**Kick-off: manual FOUP door opener**

Fab and service staff often have to open 300 mm wafer pods (FOUPs) and shipping boxes (FOSBs) away from a load port. We need a hand tool, with no power supply, that unlatches the door, lifts it out and puts it back. Plan for 200 a year.

**The door**
- Flat outer face 365 mm wide and 307 mm high, slots near mid-height.
- SEMI E62 latches: two slots 14 x 5.3 mm, 258 ±0.2 mm apart. Key heads 13.5 x 5 mm on 5 mm stems.
- Each latch opens by 90 ±1 degrees, clockwise to the operator. It takes about 1.7 N m on a pod and up to 4.4 N m on the worst shipping box.
- The door weighs about 1.5 kg. Its seal can need 100 N to break free.

**In use**
- One hand works both latches, so that the other can steady the door. The latches stay within 1 degree of each other.
- Hand force at mid-handle is 100 N or less, on pods and on shipping boxes.
- The tool keeps its setting, open or shut, against a 5 N knock at mid-handle.
- It holds the door until the operator relocks it.
- Set down with a door on it, it stands by itself with the door's inner face off the bench.
- It lies flat on the door. Apart from the keys, nothing stands more than 0.5 mm proud.

**Limits**
- Mass 0.9 kg at most.
- Shelf space 350 x 140 x 160 mm.
- ISO class 3 air, 18 to 25 C. Wear debris must stay inside. The outside is wiped with isopropanol and deionised water.
- Wearing parts can be renewed with hand tools.

Processes and suppliers are open.

**Design reasoning**

**What the latches ask of the hand**

The worst shipping box takes 4.4 N m at each latch, so one hand has to supply 8.8 N m. To do that with 100 N the hand must act at least 88 mm from the axis it turns. A pod needs only 3.4 N m, or 34 mm. The other loads are small: 100 N to free the seal and 15 N of door.

The first choice is how one hand turns two keys 258 mm apart. A separate handle on each key needs no mechanism, but it takes both hands and lets the latches open unevenly. Gears could join the keys. To turn both the same way at a pitch diameter of 43 mm takes seven of them, each with backlash and a source of dust. I choose a crank on each key and one link as long between its eyes as the keys are apart. The right-hand key carries a turning grip. A fixed grip sits on the axis of the other key, for the steadying hand.

**Keeping the link off dead centre**

The crank pivots sit at 15 and 15 mm from the key axis, a radius of 21.2 mm, and swing 46.4 degrees to each side of the short axis: 45 for the latch and 1.4 for the play of the key's head in its slot. The link's lever is then never under 14.6 mm, and its force is 4.4 / 0.0146 = 301 N. It pulls when opening and pushes when closing, so it must not buckle. In 2 mm stainless sheet, 11 mm wide, it would buckle at about 210 N. At 3.42 mm it holds about 1,050 N, which also covers the 603 N that arises if the far latch takes the whole effort.

With the link's eyes included, the cranks reach 27.2 mm from the key axis. In a housing 50 mm high with the keys on its middle, that would break through the edge. I move the keys 8.5 mm off the middle, and the swing fits on the wider side.

Two 6 mm stop pins at each crank end the stroke. The crank's flanks are cut back so that they meet the pins 1.4 degrees past 0 and past 90. At 16.5 mm from the axis a pin takes 8.8 / 0.0165 = 533 N. It is held in the plate in front and the housing floor behind, and bends at roughly 100 MPa. A ball plunger drops into a 45 degree dimple in the driving crank at 0 and at 90 degrees, where the heads stand square to the slots. Its 20 N at 17 mm radius gives 0.34 N m. I use no return spring, since it would try to release the door.

**Keys that survive the shipping box**

The standard fixes the neck at 5 mm. At 4.4 N m the shear stress is 16T/πd³ = 179 MPa, which is 310 MPa equivalent. Annealed 304 would yield at a little over 200 MPa, so I order strain-hardened 304 bar with a certified yield of 690 MPa. The keys are turned, and their heads milled.

The hand does more than twist the drive key. At mid-grip it acts 52 mm from the axis and about 107 mm behind the door face, so it also pries. With both bearings inside the housing, 17 mm apart, 180 N would load the rear one with about 1,090 N. A 6801 bearing is rated at about 900 N static. I therefore put the drive key's rear bearing in an aluminium block on the housing's back, 26 mm behind the front one. The load falls to about 715 N from the hand plus 60 N from the link. But if the operator keeps pushing with 180 N against the closing stop, the stop pin's force adds to the hand's and the bearing sees about 945 N, too much for a 6801. The block therefore takes a 6901, rated at about 1,400 N. Its seat leaves 1 mm of wall on the plunger's side, which the bearing's steel ring bridges. The idler key sees mainly the link, about 90 N at its rear bearing, and that one can sit in the housing itself.

**A stable face and a light back**

The plate that lies on the door also holds both front bearings, so it sets the key spacing. Over 7 degrees, polypropylene would move by more than 0.2 mm in 258 mm and use up the tolerance. Aluminium moves by 0.04 mm. The plate is 6061-T6, 310 x 50 x 8 mm, anodised with the seats masked. Between the cranks it is hollowed to a 2 mm face, to save weight.

The body behind it is 17 mm thick and about 175 cm³. In aluminium it would weigh 470 g and take the tool to 1.2 kg. In polypropylene it weighs 160 g, and it bears the cleaning fluids. The grips are polypropylene too.

Plate and body close round the linkage. The bearings are sealed and hold the only grease. The link runs dry on flanged acetal sleeves.

**Grips that are also feet**

Both grips are 20 mm thick and 27 mm deep, raked back 40 degrees. They reach 86 mm from the key axis and 112 mm behind the body. With the door released they are parallel and point down. Set down, the tool rests on the two grip ends and the door's lower edge, about 153 mm below the keys. The door then leans back by about 29 degrees with its inner face turned up and away from the bench.

**Making 200 a year**

That number does not justify moulds. Plate, block, body and grips are milled, with pocket corners that a cutter can reach. Bearing seats that belong together are cut in one set-up. Cranks and link are laser-cut from 304 sheet, and their working holes are finished afterwards. Bearings, sleeves, pins, screws, inserts and the plunger are bought.

Assembly starts with the body: inserts, stop pins and the idler's rear bearing. The fixed grip and the bearing block go on from behind, located by the stop pins. Each key gets its crank and cross pin and enters from the front. The link follows on its two shoulder screws, then the plate with its bearings passes over the key heads. The plunger is set next, because the turning grip sweeps over it. That grip and its pin come last.

**Check against the brief**

- Spacing 258 ±0.2 mm: nominal 258, to be gauged.
- Latch turn 90 ±1 degrees: met at nominal sizes, and clockwise to the operator. A 5 mm head has 1.4 degrees of play in a 5.3 mm slot, so keys that turned by only 90 would take the latch through about 88.6 degrees. The stops let them turn 1.4 degrees past both ends, with the link still 0.7 mm clear of the keys, and the latch makes its full 90. The ball drops in 1.4 degrees before each stop, though, while the latch still lacks as much, so the operator must turn on past the click to the stop. The tool needs a marking that says so, which the model lacks. The far latch can lag by the pivots' 0.5 degrees, which leaves it 89.5. The remaining 0.5 degrees must cover the tolerances of heads, slots and stop pins and the twist of the necks, a sum still to be done before release.
- Latches within 1 degree: pivot clearance gives 0.12 / 14.6, about 0.5 degrees between the keys. Uneven play in the slots can add to that. To be gauged.
- 4.4 N m a latch: met, 310 MPa against 690. Nothing limits the hand, though. If one latch jams and takes all 8.8 N m, its neck sees 620 MPa, which is close to yield. This stays open: the turning grip needs a torque limiter, or the keys a stronger steel.
- Hand force 100 N: met on a pod, at about 70 N with friction. Missed on the worst shipping box, at about 180 N at mid-grip and 109 N at the tip. The shelf space would allow about 18 mm more reach, and even there 8.8 / 0.070 is 126 N. For 100 N, mid-grip must sit 180 x 52 / 100 = 94 mm out, with a detent of 5 x 0.094 = 0.47 N m. Question to the buyer, to be answered before release: may shelf space and mass grow for that, or may the worst boxes take 180 N?
- 5 N knock: met by calculation, 0.34 / 0.052 = 6.5 N.
- Seal pull of 100 N: met in the necks. It acts 52 mm below the keys and tips the tool about the plate's upper edge, 33.5 mm above them. The two necks then share 100 x 85.5 / 33.5 = 255 N, or 6.5 MPa each, against 690. The inserts in the polypropylene carry the pull too, and their hold has yet to be worked out.
- Holding the door: the turned heads lie across the slots. Their backs are 4 mm in front of the plate, so a thinner door wall leaves slack, and nothing sprung takes it up. The depth is to be checked on real doors.
- Standing with a door: the geometry works, to be tried.
- Flat face: met, the key collars stand 0.2 mm proud, of 0.5 allowed.
- Mass 0.9 kg: estimated at about the limit, to be weighed.
- Shelf space: met, 310 x 120 x 145 mm in 350 x 140 x 160 with the grips parallel.
- ISO class 3: to be tested with a particle count.
- Temperature and wiping: met by the materials. Natural polypropylene insulates, so where static charge matters an antistatic grade is needed.
- Service: to be tried. Eight screws free the plate, and the grip's pin is driven out with a punch. The plate covers the front bearings from the front, though, so they need an internal puller with jaws that enter the 0.5 mm gap there. If none does, the plate needs push-out holes.

The drive key's rear bearing sees 775 N while the latches turn and about 945 N against the closing stop, and is rated at about 1,400 N. The model doesn't have the longer grips that 100 N on the worst shipping box would take: its grips reach 86 mm.

design.py (build123d, millimetres) builds the pieces and their assembly, and ends with product, the parts list, where each made piece names the folder of its shop programs. Its other words: bodies: what moves as one, the first standing still; joins: how the copies of a body hold; joints: a tree, each at 0 in the pose drawn; holds_by: the pair that keeps a setting, or hand, or load; stops: copies that meet at the end of a range; loops: pins that close a linkage; followers: pushed along until they touch; order: each copy with the way it comes from, and how far; show: about six seconds of the product at work; stands: false if it is held, hung or bolted down; carries: the load of its use; yearly: how many are made in a year; spec: the ratings, loads, sizes and flows of such a product.

FILE: design.py
"""Manual FOUP door opener: one grip steadies the tool, the other turns both latch keys through a link."""
from math import hypot, radians, sqrt, tan

from build123d import *


# Plate and body. Pieces on the key axes are drawn as seen from the door, with z toward it.
LENGTH, HEIGHT, CORNER_R, EDGE = 310, 50, 7, 0.3
PLATE_T, BODY_T = 8, 17
SCREW_PITCH, SCREW_ROWS = 100, 40
SCREW_HOLE, CBORE_D, CBORE_DEEP = 3.4, 6, 4
INSERT_HOLE, INSERT_DEEP, INSERT_L = 4, 8, 6  # for M3 inserts

# Latch keys: spacing, stroke, neck and the head's length and width are the port door's (SEMI E62), for slots of 14 x 5.3
KEY_X, KEY_Y, STROKE = 129, 8.5, 90
OVERTURN = 1.4  # the head's play in its slot, by which the keys turn past both ends
HEAD_L, HEAD_W, HEAD_T, HEAD_R, HEAD_EDGE = 13.5, 5, 3.5, 0.6, 0.4
NECK_D, NECK_R, KEY_OUT = 5, 0.5, 7.5
COLLAR_D, COLLAR_OUT, COLLAR_HOLE = 16, 0.2, 16.5

# Ball bearings 6803 in front, 6801 behind the idler and 6901 in the block, their seats, and the keys' steps between them
FRONT_BORE, FRONT_RING, FRONT_D, FRONT_RELIEF, FRONT_MOUTH = 17, 19.9, 26, 23, 27
REAR_BORE, REAR_RING, REAR_D, REAR_RELIEF = 12, 14.9, 21, 18
BLOCK_RING, BLOCK_D, BLOCK_RELIEF, BLOCK_BEARING_W = 15.5, 24, 21, 6
PRESS, PRESS_IN_PP = 0.02, 0.1
FRONT_SEAT, BLOCK_SEAT, IDLER_SEAT = FRONT_D - PRESS, BLOCK_D - PRESS, REAR_D - PRESS_IN_PP
BEARING_W, LIP, COVER, END_PLAY = 5, 1.5, 1, 0.2
SHOULDER_D, BORE, SLIP, LEAD_IN = 18.6, 14, 0.01, 0.5

# Room for the linkage, partly in the plate and partly in the body
PLATE_POCKET, BODY_POCKET = PLATE_T - LIP - BEARING_W, 10.5
BAY_W, BAY_H, BAY_R, BAY_Y = 44, 40.5, 12, 0.25
CHANNEL_W, CHANNEL_Y = 21, -5.7
TRACK_W, TRACK_DEEP = 13, 2
HOLLOW_L, HOLLOW_W, HOLLOW_R, HOLLOW_DEEP = 208, 19, 6, 4.5

# Cranks, detent, and stop pins that also dowel plate, body and pads together
# The flanks are cut back to meet the pins only when the crank is OVERTURN past its end
THROW, ARM_T, ARM_R, FLANK, HUB_D, BLEND_R, PIN_D = 15, 6.35, 5, 2.595, 22, 3, 3.5
CRANK_R = hypot(THROW, THROW)
STOP_D, STOP_L, STOP_X, STOP_Y = 6, 28, 16.5, 6
STOP_SEAT, STOP_HOLE, STOP_IN_PLATE, STOP_IN_PAD = STOP_D - PRESS_IN_PP, 6.05, 3, 7
DETENT_R, PLUNGER_D, PLUNGER_L, PLUNGER_CLEAR = 17, 8, 16, 8.5
BALL_D, BALL_STROKE, BALL_SET, DIMPLE_D = 5, 1.5, 0.3, 3.8
BALL_LIFT = BALL_D / sqrt(2) - DIMPLE_D / 2

# Link, by its edges' distances from the line of its eyes, and its pivots
LINK_T, LINK_LOW, LINK_WAIST, LINK_TOP, WAIST_L, RAMP_L = 3.42, -2, 4.6, 9, 25, 10
EYE_R, EYE_HOLE, EYE_BLEND = 6, 8, 4
PIVOT_D, PIVOT_L, PIVOT_THREAD, PIVOT_SCREWED, PIVOT_HEAD_D, PIVOT_HEAD_T = 6, 5, 4, 6, 10, 1.5
SLEEVE_BORE, SLEEVE_L, FLANGE_D, FLANGE_T = 6.04, 4.8, 12, 1

# Pads on the body's back, by their distances from the key axis: the bearing block and the fixed grip's foot
PAD_W, PAD_T, PAD_R, PAD_LOW, PAD_ROWS, BLOCK_TOP, FOOT_TOP = 44, 9, 5, -28, (-4, -22), 15, 12
PAD_INSERT_HOLE, PAD_HOLE, PAD_CBORE_D, PAD_CBORE_DEEP, WASHER_T = 5, 4.5, 7.5, 5, 0.8
FOOT_R, RUN_OUT, PILOT_R = 1.5, 19, 3

# Grips: x runs out from the key axis, y back from the body
GRIP_T, GRIP_NECK, GRIP_EDGE_R, RAKE = 20, 20, 5, 40
HEEL_Y, HEEL_R, BUTT_X, TOE_X, END_R = 48, 20, 69, 89, 6
NOSE_X, NOSE_Y, NOSE_R, GROOVE_Y, GROOVE_R = 30, 46, 7, 49, 9
# Root of the turning grip: a socket for the drive key's tail and two lobes for its pin
ROOT_Y, SOCKET_DEEP, LOBE_X, LOBE_Y, LOBE_BLEND_Y = PAD_T + 1, 30, 18, 20.5, 25.5
GRIP_PIN_D, GRIP_PIN_L, GRIP_PIN_Y = 6, 35, 16

# Depths behind the plate's face
BACK = PLATE_T + BODY_T
FLOOR = PLATE_T + BODY_POCKET
SHOULDER_AT = LIP + BEARING_W
ARM_FRONT = SHOULDER_AT + PIVOT_L
CRANK_BACK = ARM_FRONT + ARM_T
CROSS_PIN_AT = ARM_FRONT + ARM_T / 2
BLOCK_SEAT_DEEP = PAD_T - COVER
DRIVE_BEARING_AT = BACK + BLOCK_SEAT_DEEP - BLOCK_BEARING_W
IDLER_END, TAIL_END = FLOOR + BEARING_W, BACK + ROOT_Y + SOCKET_DEEP - LEAD_IN

IDLER, DRIVE = (-KEY_X, KEY_Y), (KEY_X, KEY_Y)
SCREWS = [(i * SCREW_PITCH, j * SCREW_ROWS) for j in (-0.5, 0.5) for i in (-1.5, -0.5, 0.5, 1.5)]
# From a key axis
STOPS = [(-STOP_X, STOP_Y), (STOP_X, STOP_Y)]
PAD_SCREWS = [(x, y) for x in (-STOP_X, STOP_X) for y in PAD_ROWS]
PLUNGER, DIMPLES = (0, -DETENT_R), [(-DETENT_R, 0), (0, -DETENT_R)]
PIVOT = (-THROW, -THROW)
CROSS_WAY = Vector(1, -1, 0).normalized()
UP = (Align.CENTER, Align.CENTER, Align.MIN)
DOWN = (Align.CENTER, Align.CENTER, Align.MAX)


def around(spots, axes=(IDLER, DRIVE)):
    return [(x + u, y + v) for x, y in axes for u, v in spots]


def on(z, points):
    return Locations(*[(x, y, z) for x, y in points])


def bar_outline():
    with BuildSketch() as outline:
        RectangleRounded(LENGTH, HEIGHT, CORNER_R)
    return outline.sketch


def pocket_outline():
    """A bay for each crank and a channel for the link"""
    with BuildSketch() as outline:
        with Locations((-KEY_X, BAY_Y), (KEY_X, BAY_Y)):
            RectangleRounded(BAY_W, BAY_H, BAY_R)
        with Locations((0, CHANNEL_Y)):
            Rectangle(2 * KEY_X, CHANNEL_W)
    return outline.sketch


def hollow_outline():
    """Lightens the plate between the bays"""
    with BuildSketch() as outline, Locations((0, CHANNEL_Y)):
        RectangleRounded(HOLLOW_L, HOLLOW_W, HOLLOW_R)
    return outline.sketch


def make_plate():
    with BuildPart() as plate:
        extrude(bar_outline(), -PLATE_T)
        chamfer(plate.edges().filter_by(Plane.XY), EDGE)
        with on(0, SCREWS):
            CounterBoreHole(SCREW_HOLE / 2, CBORE_D / 2, CBORE_DEEP)
        with on(0, [IDLER, DRIVE]):
            Hole(COLLAR_HOLE / 2)
        # Pocket, tracks for the pivots' heads, bearing seats and holes for the stop pins
        extrude(Pos(Z=-PLATE_T) * pocket_outline(), PLATE_POCKET, mode=Mode.SUBTRACT)
        extrude(Pos(Z=-SHOULDER_AT) * hollow_outline(), HOLLOW_DEEP, mode=Mode.SUBTRACT)
        with BuildSketch(Plane.XY.offset(-SHOULDER_AT)):
            with BuildLine(mode=Mode.PRIVATE):
                swing = CenterArc((0, 0), CRANK_R, -90 - STROKE / 2, STROKE)
            with Locations(IDLER, DRIVE):
                SlotArc(swing, TRACK_W)
        extrude(amount=TRACK_DEEP, mode=Mode.SUBTRACT)
        with on(-PLATE_T, [IDLER, DRIVE]):
            for diameter, floor in ((FRONT_MOUTH, SHOULDER_AT), (FRONT_SEAT, LIP), (FRONT_RELIEF, COVER)):
                Cylinder(diameter / 2, PLATE_T - floor, align=UP, mode=Mode.SUBTRACT)
        with on(-SHOULDER_AT, around(STOPS)):
            Cylinder(STOP_HOLE / 2, STOP_IN_PLATE, align=UP, mode=Mode.SUBTRACT)
    return plate.part


def make_body():
    with BuildPart() as body:
        extrude(bar_outline(), -BODY_T)
        chamfer(body.edges().group_by(Axis.Z)[0], EDGE)
        # Pocket and all holes
        extrude(pocket_outline(), -BODY_POCKET, mode=Mode.SUBTRACT)
        with on(0, SCREWS):
            Hole(INSERT_HOLE / 2, INSERT_DEEP)
        with on(-BODY_POCKET, [IDLER]):
            CounterBoreHole(REAR_RELIEF / 2, IDLER_SEAT / 2, BEARING_W)
        with on(-BODY_POCKET, [DRIVE]):
            Hole(REAR_RELIEF / 2)
        with on(-BODY_POCKET, around(STOPS)):
            Hole(STOP_SEAT / 2)
        with on(-BODY_POCKET, around(PAD_SCREWS)):
            Hole(PAD_INSERT_HOLE / 2)
        with on(-BODY_POCKET, around([PLUNGER], [DRIVE])):
            Hole(PLUNGER_CLEAR / 2)
    return body.part


def pad_outline(top):
    with BuildSketch() as outline, Locations((0, (top + PAD_LOW) / 2)):
        RectangleRounded(PAD_W, top - PAD_LOW, PAD_R)
    return outline.sketch


def make_bearing_block():
    """Holds the drive key's rear bearing and the plunger; the stop pins dowel it to the plate"""
    with BuildPart() as block:
        extrude(pad_outline(BLOCK_TOP), -PAD_T)
        chamfer(block.edges().group_by(Axis.Z)[0], EDGE)
        CounterBoreHole(BLOCK_RELIEF / 2, BLOCK_SEAT / 2, BLOCK_SEAT_DEEP)
        with Locations(*STOPS):
            Hole(STOP_HOLE / 2, STOP_IN_PAD)
        with Locations(PLUNGER):
            Hole(PLUNGER_D / 2)
        with on(-PAD_T, PAD_SCREWS):
            Hole(PAD_HOLE / 2)
            Cylinder(PAD_CBORE_D / 2, PAD_CBORE_DEEP, align=UP, mode=Mode.SUBTRACT)
    return block.part


def head_outline():
    with BuildSketch() as outline:
        RectangleRounded(HEAD_W, HEAD_L, HEAD_R)
    return outline.sketch


def key_profile(bearing_at, end):
    """(diameter, depth) from the head's back to the rear end: neck, collar, journal, shoulder, crank seat, journal."""
    front, seat, rear, step = FRONT_BORE - SLIP, BORE - 2 * SLIP, REAR_BORE - SLIP, bearing_at - END_PLAY
    return [
        (NECK_D, HEAD_T - KEY_OUT), (NECK_D, -COLLAR_OUT),
        (COLLAR_D - 2 * HEAD_EDGE, -COLLAR_OUT), (COLLAR_D, HEAD_EDGE - COLLAR_OUT), (COLLAR_D, LIP - EDGE),
        (front, LIP - EDGE + LEAD_IN), (front, SHOULDER_AT),
        (SHOULDER_D, SHOULDER_AT), (SHOULDER_D, ARM_FRONT),
        (seat, ARM_FRONT), (seat, step),
        (rear, step), (rear, end - LEAD_IN), (rear - 2 * LEAD_IN, end),
    ]


def key(bearing_at, end):
    """T head, a neck with a radius at each end and a collar."""
    head = [(0, -KEY_OUT), (COLLAR_D, -KEY_OUT), (COLLAR_D, HEAD_T - KEY_OUT)]
    with BuildPart() as part:
        with BuildSketch(Plane.XZ) as section:
            Polygon(*[(diameter / 2, -depth) for diameter, depth in (*head, *key_profile(bearing_at, end), (0, end))], align=None)
            fillet([v for v in section.vertices() if abs(v.X - NECK_D / 2) < SLIP], NECK_R)
        revolve()
        with BuildSketch(Plane.XY.offset(KEY_OUT)):
            Circle(COLLAR_D)
            add(head_outline(), mode=Mode.SUBTRACT)
        extrude(amount=-HEAD_T - NECK_R, mode=Mode.SUBTRACT)
        chamfer(part.edges().group_by(Axis.Z)[-1], HEAD_EDGE)
        with Locations(Plane((0, 0, -CROSS_PIN_AT), z_dir=CROSS_WAY)):
            Hole(PIN_D / 2)
    return part.part


def make_idler_key():
    return key(FLOOR, IDLER_END)


def make_drive_key():
    with BuildPart() as part:
        add(key(DRIVE_BEARING_AT, TAIL_END))
        # Hole for the grip's pin, square to the head
        with Locations(Plane((0, 0, -BACK - GRIP_PIN_Y), z_dir=(1, 0, 0))):
            Hole(GRIP_PIN_D / 2)
    return part.part


def crank_outline():
    low = -THROW - ARM_R
    corners = {(low, FLANK): FLANK, (low, low): ARM_R, (FLANK, low): FLANK}
    with BuildSketch() as outline:
        Polygon(*corners, (FLANK, FLANK), align=None)
        for corner, radius in corners.items():
            fillet(outline.vertices().sort_by_distance(corner)[0], radius)
        Circle(HUB_D / 2)
        fillet(outline.vertices().sort_by_distance((0, 0))[:2], BLEND_R)
    return outline.sketch


def make_crank():
    """A flat quadrant: its flanks meet the stop pins, its back carries the detent's dimples"""
    with BuildPart() as crank:
        extrude(crank_outline(), ARM_T)
        Hole(BORE / 2)
        with Locations(PIVOT):
            Hole(PIVOT_THREAD / 2)
        with Locations(*DIMPLES):
            Cone(DIMPLE_D / 2, 0, DIMPLE_D / 2, align=UP, mode=Mode.SUBTRACT)
        with Locations(Plane((0, 0, ARM_T / 2), z_dir=CROSS_WAY)):
            Hole(PIN_D / 2)
    return crank.part


def link_outline():
    """Wide against buckling, and waisted where it passes the keys"""
    top = [(KEY_X, LINK_WAIST), (KEY_X - WAIST_L, LINK_WAIST), (KEY_X - WAIST_L - RAMP_L, LINK_TOP)]
    with BuildSketch() as outline:
        Polygon((-KEY_X, LINK_LOW), (KEY_X, LINK_LOW), *top, *[(-x, y) for x, y in top[::-1]], align=None)
        with GridLocations(2 * KEY_X, 0, 2, 1):
            Circle(EYE_R)
        fillet(outline.vertices().filter_by_position(Axis.X, -KEY_X, KEY_X), EYE_BLEND)
    return outline.sketch


def make_link():
    """Its eyes are as far apart as the keys, so both turn alike"""
    with BuildPart() as link:
        extrude(link_outline(), LINK_T)
        with GridLocations(2 * KEY_X, 0, 2, 1):
            Hole(EYE_HOLE / 2)
    return link.part


def grip_outline(lobes):
    """A straight neck, a groove for the forefinger and a raked handle whose end props the door."""
    half, slope = GRIP_NECK / 2, tan(radians(RAKE))
    corners = {
        (half, GROOVE_Y): GROOVE_R,
        (NOSE_X, NOSE_Y): NOSE_R,
        (TOE_X, NOSE_Y + (TOE_X - NOSE_X) * slope): END_R,
        (BUTT_X, HEEL_Y + (BUTT_X + half) * slope): END_R,
        (-half, HEEL_Y): HEEL_R,
    }
    root = [(-half, RUN_OUT), (half, RUN_OUT)]
    if lobes:
        root = [(-LOBE_X, ROOT_Y), (LOBE_X, ROOT_Y)]
        corners = {(LOBE_X, LOBE_Y): END_R, (half, LOBE_BLEND_Y): GROOVE_R, **corners, (-half, LOBE_BLEND_Y): GROOVE_R, (-LOBE_X, LOBE_Y): END_R}
    with BuildSketch() as outline:
        Polygon(*root, *corners, align=None)
        for corner, radius in corners.items():
            fillet(outline.vertices().sort_by_distance(corner)[0], radius)
    return outline.sketch


def grip(lobes):
    with BuildPart() as part:
        extrude(grip_outline(lobes), GRIP_T / 2, both=True)
        root = part.edges().group_by(Axis.Y)[0]
        fillet(part.edges().filter_by(Plane.XY) - root, GRIP_EDGE_R)
    return part.part


def foot_outline():
    with BuildSketch() as outline:
        with Locations((PAD_LOW, 0)):
            Rectangle(FOOT_TOP - PAD_LOW, RUN_OUT, align=Align.MIN)
        with Locations((0, PAD_T + PAD_W / 2)), GridLocations(GRIP_NECK + PAD_W, 0, 2, 1):
            RectangleRounded(PAD_W, PAD_W, GROOVE_R, mode=Mode.SUBTRACT)
    return outline.sketch


def run_out():
    """The end of an edge's rounding at the foot"""
    with BuildPart() as part:
        Cylinder(PILOT_R + GRIP_EDGE_R, GRIP_EDGE_R, align=DOWN)
        with Locations((0, 0, -GRIP_EDGE_R)):
            Torus(PILOT_R + GRIP_EDGE_R, GRIP_EDGE_R, mode=Mode.SUBTRACT)
    return part.part


def make_fixed_grip():
    with BuildPart() as part:
        # A foot wider than the handle, on four screws and the idler's stop pins
        extrude(foot_outline(), PAD_W / 2, both=True)
        with BuildSketch(Plane.YZ), Locations((PAD_T + PAD_W / 2, 0)), GridLocations(0, GRIP_T + PAD_W, 1, 2):
            RectangleRounded(PAD_W, PAD_W, FOOT_R)
        extrude(amount=PAD_W, both=True, mode=Mode.SUBTRACT)
        fillet([e for e in part.edges().filter_by(Axis.Y) if abs(e.center().Z) > PAD_W / 2 - 1], PAD_R)
        with Locations(Rot(), Rot(Y=180)), Locations((0, RUN_OUT, GRIP_T / 2)), GridLocations(GRIP_NECK + 2 * PILOT_R, 0, 2, 1):
            add(run_out(), mode=Mode.SUBTRACT)
        with Locations(Plane.XZ), Locations(*[(y, x) for x, y in PAD_SCREWS]):
            Hole(PAD_HOLE / 2)
        with Locations(Plane.XZ), Locations(*[(y, x) for x, y in STOPS]):
            Hole(STOP_D / 2, STOP_IN_PAD)
        add(grip(lobes=False))
    return part.part


def make_turning_grip():
    with BuildPart() as part:
        add(grip(lobes=True))
        # Socket for the tail and hole for the pin
        with Locations(Plane.XZ.offset(-ROOT_Y)):
            Hole(REAR_BORE / 2, SOCKET_DEEP)
        with Locations(Plane((0, GRIP_PIN_Y, 0), z_dir=(1, 0, 0))):
            Hole(GRIP_PIN_D / 2)
    return part.part


# Bought parts
def hex_socket(z, flats, deep):
    with BuildPart() as socket:
        with BuildSketch(Plane.XY.offset(z)):
            RegularPolygon(flats / 2, 6, major_radius=False)
        extrude(amount=-deep)
    return socket.part


def make_cap_screw(d, length, head_d, flats):
    with BuildPart() as screw:
        Cylinder(head_d / 2, d, align=UP)
        chamfer(screw.edges().group_by(Axis.Z)[-1], d / 10)
        Cylinder(d / 2, length, align=DOWN)
        add(hex_socket(d, flats, 0.55 * d), mode=Mode.SUBTRACT)
    return screw.part


def make_shoulder_screw():
    with BuildPart() as screw:
        Cylinder(PIVOT_THREAD / 2, PIVOT_SCREWED, align=DOWN)
        Cylinder((PIVOT_D - 0.02) / 2, PIVOT_L, align=UP)
        with Locations((0, 0, PIVOT_L)):
            Cylinder(PIVOT_HEAD_D / 2, PIVOT_HEAD_T, align=UP)
        add(hex_socket(PIVOT_L + PIVOT_HEAD_T, 3, 2), mode=Mode.SUBTRACT)
    return screw.part


def make_dowel(d, length):
    with BuildPart() as pin:
        Cylinder(d / 2, length, align=UP)
        chamfer(pin.edges().filter_by(GeomType.CIRCLE), d / 10)
    return pin.part


def make_spring_pin():
    """Drawn as fitted, with its slit shut"""
    with BuildPart() as pin:
        add(make_dowel(PIN_D, HUB_D))
        Hole(0.3 * PIN_D)
    return pin.part


def make_ring(bore, outside, length, align):
    with BuildPart() as ring:
        Cylinder(outside / 2, length, align=align)
        Hole(bore / 2)
    return ring.part


def make_bearing(bore, ring, outside, width=BEARING_W):
    """Inner ring, and outer ring with its balls and seals."""
    return make_ring(bore, ring, width, UP), make_ring(ring + 0.04, outside, width, UP)


def make_sleeve():
    with BuildPart() as sleeve:
        Cylinder(FLANGE_D / 2, FLANGE_T, align=UP)
        Cylinder(EYE_HOLE / 2, SLEEVE_L - FLANGE_T, align=DOWN)
        Hole(SLEEVE_BORE / 2)
    return sleeve.part


def make_plunger():
    with BuildPart() as plunger:
        Cylinder(PLUNGER_D / 2, PLUNGER_L, align=DOWN)
        Hole(BALL_D / 2 + 0.03, BALL_D + 0.5)
        with Locations((0, 0, -PLUNGER_L)):
            Box(PLUNGER_D, 1.2, 1.4, align=UP, mode=Mode.SUBTRACT)
    return plunger.part


def make_ball():
    with BuildPart() as ball:
        Sphere(BALL_D / 2)
    return ball.part


def point(spot, depth):
    """A spot of the plate's face, so deep behind it, in the product's frame."""
    return [spot[0], depth, HEIGHT / 2 + spot[1]]


def facing(spot, depth):
    return Location(point(spot, depth), (90, 0, 0))


def reversed_at(spot, depth):
    return Location(point(spot, depth), (-90, 0, 0))


PIVOTS, (PLUNGER_SPOT,) = around([PIVOT]), around([PLUNGER], [DRIVE])
BALL_AT = CRANK_BACK + BALL_LIFT
PLUNGER_AT = BALL_AT - BALL_D / 2 + BALL_STROKE - BALL_SET
STOP_END = (SHOULDER_AT - STOP_IN_PLATE + BACK + STOP_IN_PAD + STOP_L) / 2
LINK_FRONT = ARM_FRONT - (PIVOT_L + SLEEVE_L) / 2 + FLANGE_T
LINK_AT = LINK_FRONT + LINK_T / 2

if __name__ == "__main__":
    crank, sleeve, shoulder_screw = make_crank(), make_sleeve(), make_shoulder_screw()
    cross_pin, stop_pin = make_spring_pin(), make_dowel(STOP_D, STOP_L)
    front_inner, front_outer = make_bearing(FRONT_BORE, FRONT_RING, FRONT_D)
    rear_inner, rear_outer = make_bearing(REAR_BORE, REAR_RING, REAR_D)
    block_inner, block_outer = make_bearing(REAR_BORE, BLOCK_RING, BLOCK_D, BLOCK_BEARING_W)
    plate_screw, foot_screw, block_screw = make_cap_screw(3, 10, 5.5, 2.5), make_cap_screw(4, 16, 7, 3), make_cap_screw(4, 10, 7, 3)
    plate_insert, grip_insert = make_ring(3, INSERT_HOLE, INSERT_L, DOWN), make_ring(4, PAD_INSERT_HOLE, INSERT_L, DOWN)
    washer = make_ring(4.3, 9, WASHER_T, UP)
    across = Plane(-CROSS_WAY * HUB_D / 2, z_dir=CROSS_WAY).location
    assembly = Compound(children=[
        facing((0, 0), PLATE_T) * make_body(),  # Body-1
        facing((0, 0), 0) * make_plate(),  # Plate-1
        facing(DRIVE, BACK) * make_bearing_block(),  # Bearing block-1
        Location(point(IDLER, BACK), (0, -90, 0)) * make_fixed_grip(),  # Fixed grip-1
        Location(point(DRIVE, BACK)) * make_turning_grip(),  # Turning grip-1
        facing(IDLER, 0) * make_idler_key(),  # Idler key-1
        facing(DRIVE, 0) * make_drive_key(),  # Drive key-1
        *[facing(axis, CRANK_BACK) * crank for axis in (IDLER, DRIVE)],  # Crank
        *[facing(axis, CROSS_PIN_AT) * across * cross_pin for axis in (IDLER, DRIVE)],  # Cross pin
        facing((PIVOT[0], KEY_Y + PIVOT[1]), LINK_FRONT + LINK_T) * make_link(),  # Link-1
        *[facing(spot, LINK_FRONT) * sleeve for spot in PIVOTS],  # Sleeve
        *[facing(spot, ARM_FRONT) * shoulder_screw for spot in PIVOTS],  # Shoulder screw
        *[reversed_at(axis, LIP) * front_outer for axis in (IDLER, DRIVE)],  # Front bearing
        *[reversed_at(axis, LIP) * front_inner for axis in (IDLER, DRIVE)],  # Front inner ring
        reversed_at(IDLER, FLOOR) * rear_outer,  # Rear bearing-1
        reversed_at(IDLER, FLOOR) * rear_inner,  # Rear inner ring-1
        reversed_at(DRIVE, DRIVE_BEARING_AT) * block_outer,  # Block bearing-1
        reversed_at(DRIVE, DRIVE_BEARING_AT) * block_inner,  # Block inner ring-1
        *[facing(spot, STOP_END) * stop_pin for spot in around(STOPS)],  # Stop pin
        facing(PLUNGER_SPOT, PLUNGER_AT) * make_plunger(),  # Plunger-1
        facing(PLUNGER_SPOT, BALL_AT) * make_ball(),  # Plunger ball-1
        *[facing(spot, PLATE_T) * plate_insert for spot in SCREWS],  # Plate insert
        *[facing(spot, CBORE_DEEP) * plate_screw for spot in SCREWS],  # Plate screw
        *[reversed_at(spot, BACK) * grip_insert for spot in around(PAD_SCREWS)],  # Grip insert
        *[reversed_at(spot, BACK + PAD_T) * washer for spot in around(PAD_SCREWS, [IDLER])],  # Washer
        *[reversed_at(spot, BACK + PAD_T + WASHER_T) * foot_screw for spot in around(PAD_SCREWS, [IDLER])],  # Fixed grip screw
        *[reversed_at(spot, BACK + PAD_T - PAD_CBORE_DEEP) * block_screw for spot in around(PAD_SCREWS, [DRIVE])],  # Block screw
        Location(point((KEY_X - GRIP_PIN_L / 2, KEY_Y), BACK + GRIP_PIN_Y), (0, 90, 0)) * make_dowel(GRIP_PIN_D, GRIP_PIN_L),  # Grip pin-1
    ])


def copies(name, count):
    return [f"{name}-{n + 1}" for n in range(count)]


def put(names, way, travel):
    return {"put": names, "from": way, "travel": travel}


def thread(male, d, pitch, start, end):
    return [{"male": male, "d": d, "pitch": pitch, "from": [0, 0, start], "to": [0, 0, end]}]


def pinned(name, n):
    steps = [{"put": [f"{name} key-1"]}, put([f"Crank-{n}"], REAR, 60), put([f"Cross pin-{n}"], [1, 0, -1], 30)]
    return {"group": f"{name} shaft", "steps": steps}


def bearing(side, n):
    return [f"{side} bearing-{n}", f"{side} inner ring-{n}"]


def shaft(name, n):
    return [f"{name} key-1", *[f"{piece}-{n}" for piece in ("Crank", "Cross pin", "Shoulder screw", "Front inner ring")]]


KEY_TORQUE, HAND_FORCE = 4.4, 180  # N m on each key at worst, and the N at mid-grip that this takes, with friction
DOOR_WEIGHT, DOOR_PULL = 15, 100  # N; in use the grips point down, so weight acts toward +z
FRONT, REAR = [0, -1, 0], [0, 1, 0]
STEEL = {"material": "stainless steel 304", "finish": "stainless steel"}
KEY_STOCK = "strain-hardened bar, ASTM A276 condition B, yield 690 MPa or more, with certificate"
WHITE_PP = {"material": "PP", "finish": "white plastic"}
ACETAL = {"material": "acetal (POM)", "finish": "white plastic"}
PLUNGER_UNIT = "ball plunger M8 x 16, stainless, slotted, acetal ball 5, stroke 1.5, 20 to 31 N, with locking patch"
SEALED = {"material": "stainless steel 440C", "finish": "stainless steel", "stock": "stainless, sealed both sides, cleanroom grease"}

product = {
    "name": "Manual FOUP door opener",
    "yearly": 200,
    "pieces": {
        "Plate": {"folder": "plate", "material": "aluminium 6061-T6", "finish": "#0a4696 anodised aluminium"},
        "Body": {"folder": "body", **WHITE_PP},
        "Bearing block": {"folder": "bearing_block", "material": "aluminium 6061-T6", "finish": "anodised aluminium"},
        "Fixed grip": {"folder": "fixed_grip", **WHITE_PP},
        "Turning grip": {"folder": "turning_grip", **WHITE_PP},
        "Idler key": {"folder": "idler_key", **STEEL, "stock": KEY_STOCK},
        "Drive key": {"folder": "drive_key", **STEEL, "stock": KEY_STOCK},
        "Crank": {"folder": "crank", **STEEL},
        "Link": {"folder": "link", **STEEL},
        "Front bearing": {"bought": "BEARING 6803", **SEALED},
        "Front inner ring": {"bought": "BEARING 6803", **SEALED},
        "Rear bearing": {"bought": "BEARING 6801", **SEALED},
        "Rear inner ring": {"bought": "BEARING 6801", **SEALED},
        "Block bearing": {"bought": "BEARING 6901", **SEALED},
        "Block inner ring": {"bought": "BEARING 6901", **SEALED},
        "Sleeve": {"bought": "flanged plastic plain bush 6 x 8 x 4.8, flange 12 x 1, dry running", **ACETAL},
        "Cross pin": {"bought": f"slotted spring pin ISO 8752 {PIN_D} x {HUB_D}, stainless", **STEEL},
        # The grooves that lock it in the tail are drawn plain
        "Grip pin": {"bought": f"centre-grooved pin ISO 8742 {GRIP_PIN_D} x {GRIP_PIN_L}, stainless", **STEEL},
        "Stop pin": {"bought": f"ISO2338 {STOP_D}x{STOP_L}", **STEEL},
        "Shoulder screw": {"bought": "ultra-low-head shoulder screw 6 x 5, M4 x 6, with locking patch", **STEEL, "threads": thread(True, PIVOT_THREAD, 0.7, 0, -PIVOT_SCREWED)},
        "Plunger": {"bought": PLUNGER_UNIT, **STEEL, "threads": thread(True, PLUNGER_D, 1.25, 0, -PLUNGER_L)},
        "Plunger ball": {"bought": PLUNGER_UNIT, **ACETAL},
        "Plate insert": {"bought": "INSERT M3x6 stainless", **STEEL},
        "Plate screw": {"bought": "ISO4762 M3x10", **STEEL},
        "Grip insert": {"bought": "INSERT M4x6 stainless", **STEEL},
        "Fixed grip screw": {"bought": "ISO4762 M4x16 with locking patch", **STEEL},
        "Washer": {"bought": "ISO7089 M4", **STEEL},
        "Block screw": {"bought": "ISO4762 M4x10 with locking patch", **STEEL},
    },
    "bodies": {
        "frame": ["Body-1", "Plate-1", "Bearing block-1", "Fixed grip-1"],
        "drive": [*shaft("Drive", 2), "Block inner ring-1", "Turning grip-1", "Grip pin-1"],
        "link": ["Link-1", *copies("Sleeve", 2)],
        "idler": [*shaft("Idler", 1), "Rear inner ring-1"],
        "ball": ["Plunger ball-1"],
    },
    "joins": [
        *[[name, "Plate-1", "press"] for name in copies("Front bearing", 2)],
        ["Block bearing-1", "Bearing block-1", "press"],
        # The inserts are knurled and go in hot
        *[[name, "Body-1", "press"] for name in ["Rear bearing-1", *copies("Stop pin", 4), *copies("Plate insert", 8), *copies("Grip insert", 8)]],
        *[[name, "Link-1", "press"] for name in copies("Sleeve", 2)],
        *[["Cross pin-1", name, "press"] for name in ("Crank-1", "Idler key-1")],
        *[["Cross pin-2", name, "press"] for name in ("Crank-2", "Drive key-1")],
        *[["Grip pin-1", name, "press"] for name in ("Turning grip-1", "Drive key-1")],
    ],
    "joints": [
        {"name": "unlatch", "type": "hinge", "on": "frame", "moves": "drive", "at": point(DRIVE, CROSS_PIN_AT), "axis": FRONT,
         "range": [-OVERTURN, STROKE + OVERTURN], "holds_by": ["Plunger ball-1", "Crank-2"]},
        {"name": "link", "type": "hinge", "on": "drive", "moves": "link", "at": point(PIVOTS[1], LINK_AT), "axis": FRONT,
         "range": [-STROKE - OVERTURN, OVERTURN]},
        {"name": "idler", "type": "hinge", "on": "frame", "moves": "idler", "at": point(IDLER, CROSS_PIN_AT), "axis": FRONT,
         "range": [-OVERTURN, STROKE + OVERTURN]},
        {"name": "detent", "type": "slide", "on": "frame", "moves": "ball", "at": point(PLUNGER_SPOT, BALL_AT), "axis": REAR,
         "range": [-BALL_SET, BALL_STROKE - BALL_SET]},
    ],
    "loops": [{"between": ["link", "idler"], "at": point(PIVOTS[0], LINK_AT), "axis": FRONT}],
    "followers": [{"joint": "detent", "between": ["Plunger ball-1", "Crank-2"], "toward": -1}],
    "stops": [
        {"joint": "unlatch", "at": -OVERTURN, "between": ["Crank-2", "Stop pin-3"]},
        {"joint": "unlatch", "at": STROKE + OVERTURN, "between": ["Crank-2", "Stop pin-4"]},
        {"joint": "idler", "at": -OVERTURN, "between": ["Crank-1", "Stop pin-1"]},
        {"joint": "idler", "at": STROKE + OVERTURN, "between": ["Crank-1", "Stop pin-2"]},
    ],
    "order": [
        {"put": ["Body-1"]},
        put(copies("Plate insert", 8), FRONT, 15),
        put(copies("Grip insert", 8), REAR, 15),
        put(copies("Stop pin", 4), FRONT, 35),
        put(bearing("Rear", 1), FRONT, 25),
        put(["Fixed grip-1"], REAR, 20),
        put(copies("Washer", 4), REAR, 20),
        put(copies("Fixed grip screw", 4), REAR, 25),
        {"group": "block", "steps": [{"put": ["Bearing block-1"]}, put(bearing("Block", 1), FRONT, 15)]},
        put(["@block"], REAR, 20),
        put(copies("Block screw", 4), REAR, 25),
        pinned("Idler", 1),
        put(["@Idler shaft"], FRONT, 25),
        pinned("Drive", 2),
        put(["@Drive shaft"], FRONT, 65),
        {"group": "link", "steps": [{"put": ["Link-1"]}, put(copies("Sleeve", 2), FRONT, 10)]},
        put(["@link"], FRONT, 25),
        put(copies("Shoulder screw", 2), FRONT, 25),
        {"group": "plate", "steps": [{"put": ["Plate-1"]}, put(bearing("Front", 1), REAR, 15), put(bearing("Front", 2), REAR, 15)]},
        put(["@plate"], FRONT, 25),
        put(copies("Plate screw", 8), FRONT, 20),
        put(["Plunger-1", "Plunger ball-1"], REAR, 25),  # in until its nose touches the crank, then a quarter turn back
        put(["Turning grip-1"], REAR, 40),
        put(["Grip pin-1"], [1, 0, 0], 45),  # with the far lobe on the anvil
    ],
    "show": [
        {"move": {"unlatch": STROKE}, "seconds": 2},
        {"move": {"unlatch": STROKE}, "seconds": 1},
        {"move": {"unlatch": 0}, "seconds": 2},
        {"move": {"unlatch": 0}, "seconds": 1},
    ],
    "stands": False,  # held in both hands, or set down with the door on it
    "carries": [{"on": ["Idler key-1", "Drive key-1"], "newtons": DOOR_WEIGHT, "way": [0, 0, 1]}],
    "spec": {
        "work": [{"drive": "unlatch", "by": "hand", "out": "idler", "travel": STROKE, "newtons": 1000 * KEY_TORQUE}],
        "loads": [
            {"joint": "unlatch", "newton_metres": 2 * KEY_TORQUE},
            *[{"on": name, "newtons": DOOR_PULL / 2, "way": REAR} for name in ("Fixed grip-1", "Turning grip-1")],
            {"on": "Fixed grip-1", "newtons": HAND_FORCE, "way": [1, 0, 0]},
            {"on": "Turning grip-1", "newtons": HAND_FORCE, "way": [0, 0, -1]},
        ],
        # Of the port door's face it has the two latch keys, and no registration pins
        "mates": [["Plate-1", "port door", point((0, KEY_Y), 0), FRONT]],
        "wafer": 300,
        "grams": 900,  # at most
        "range_c": [18, 25],
    },
}
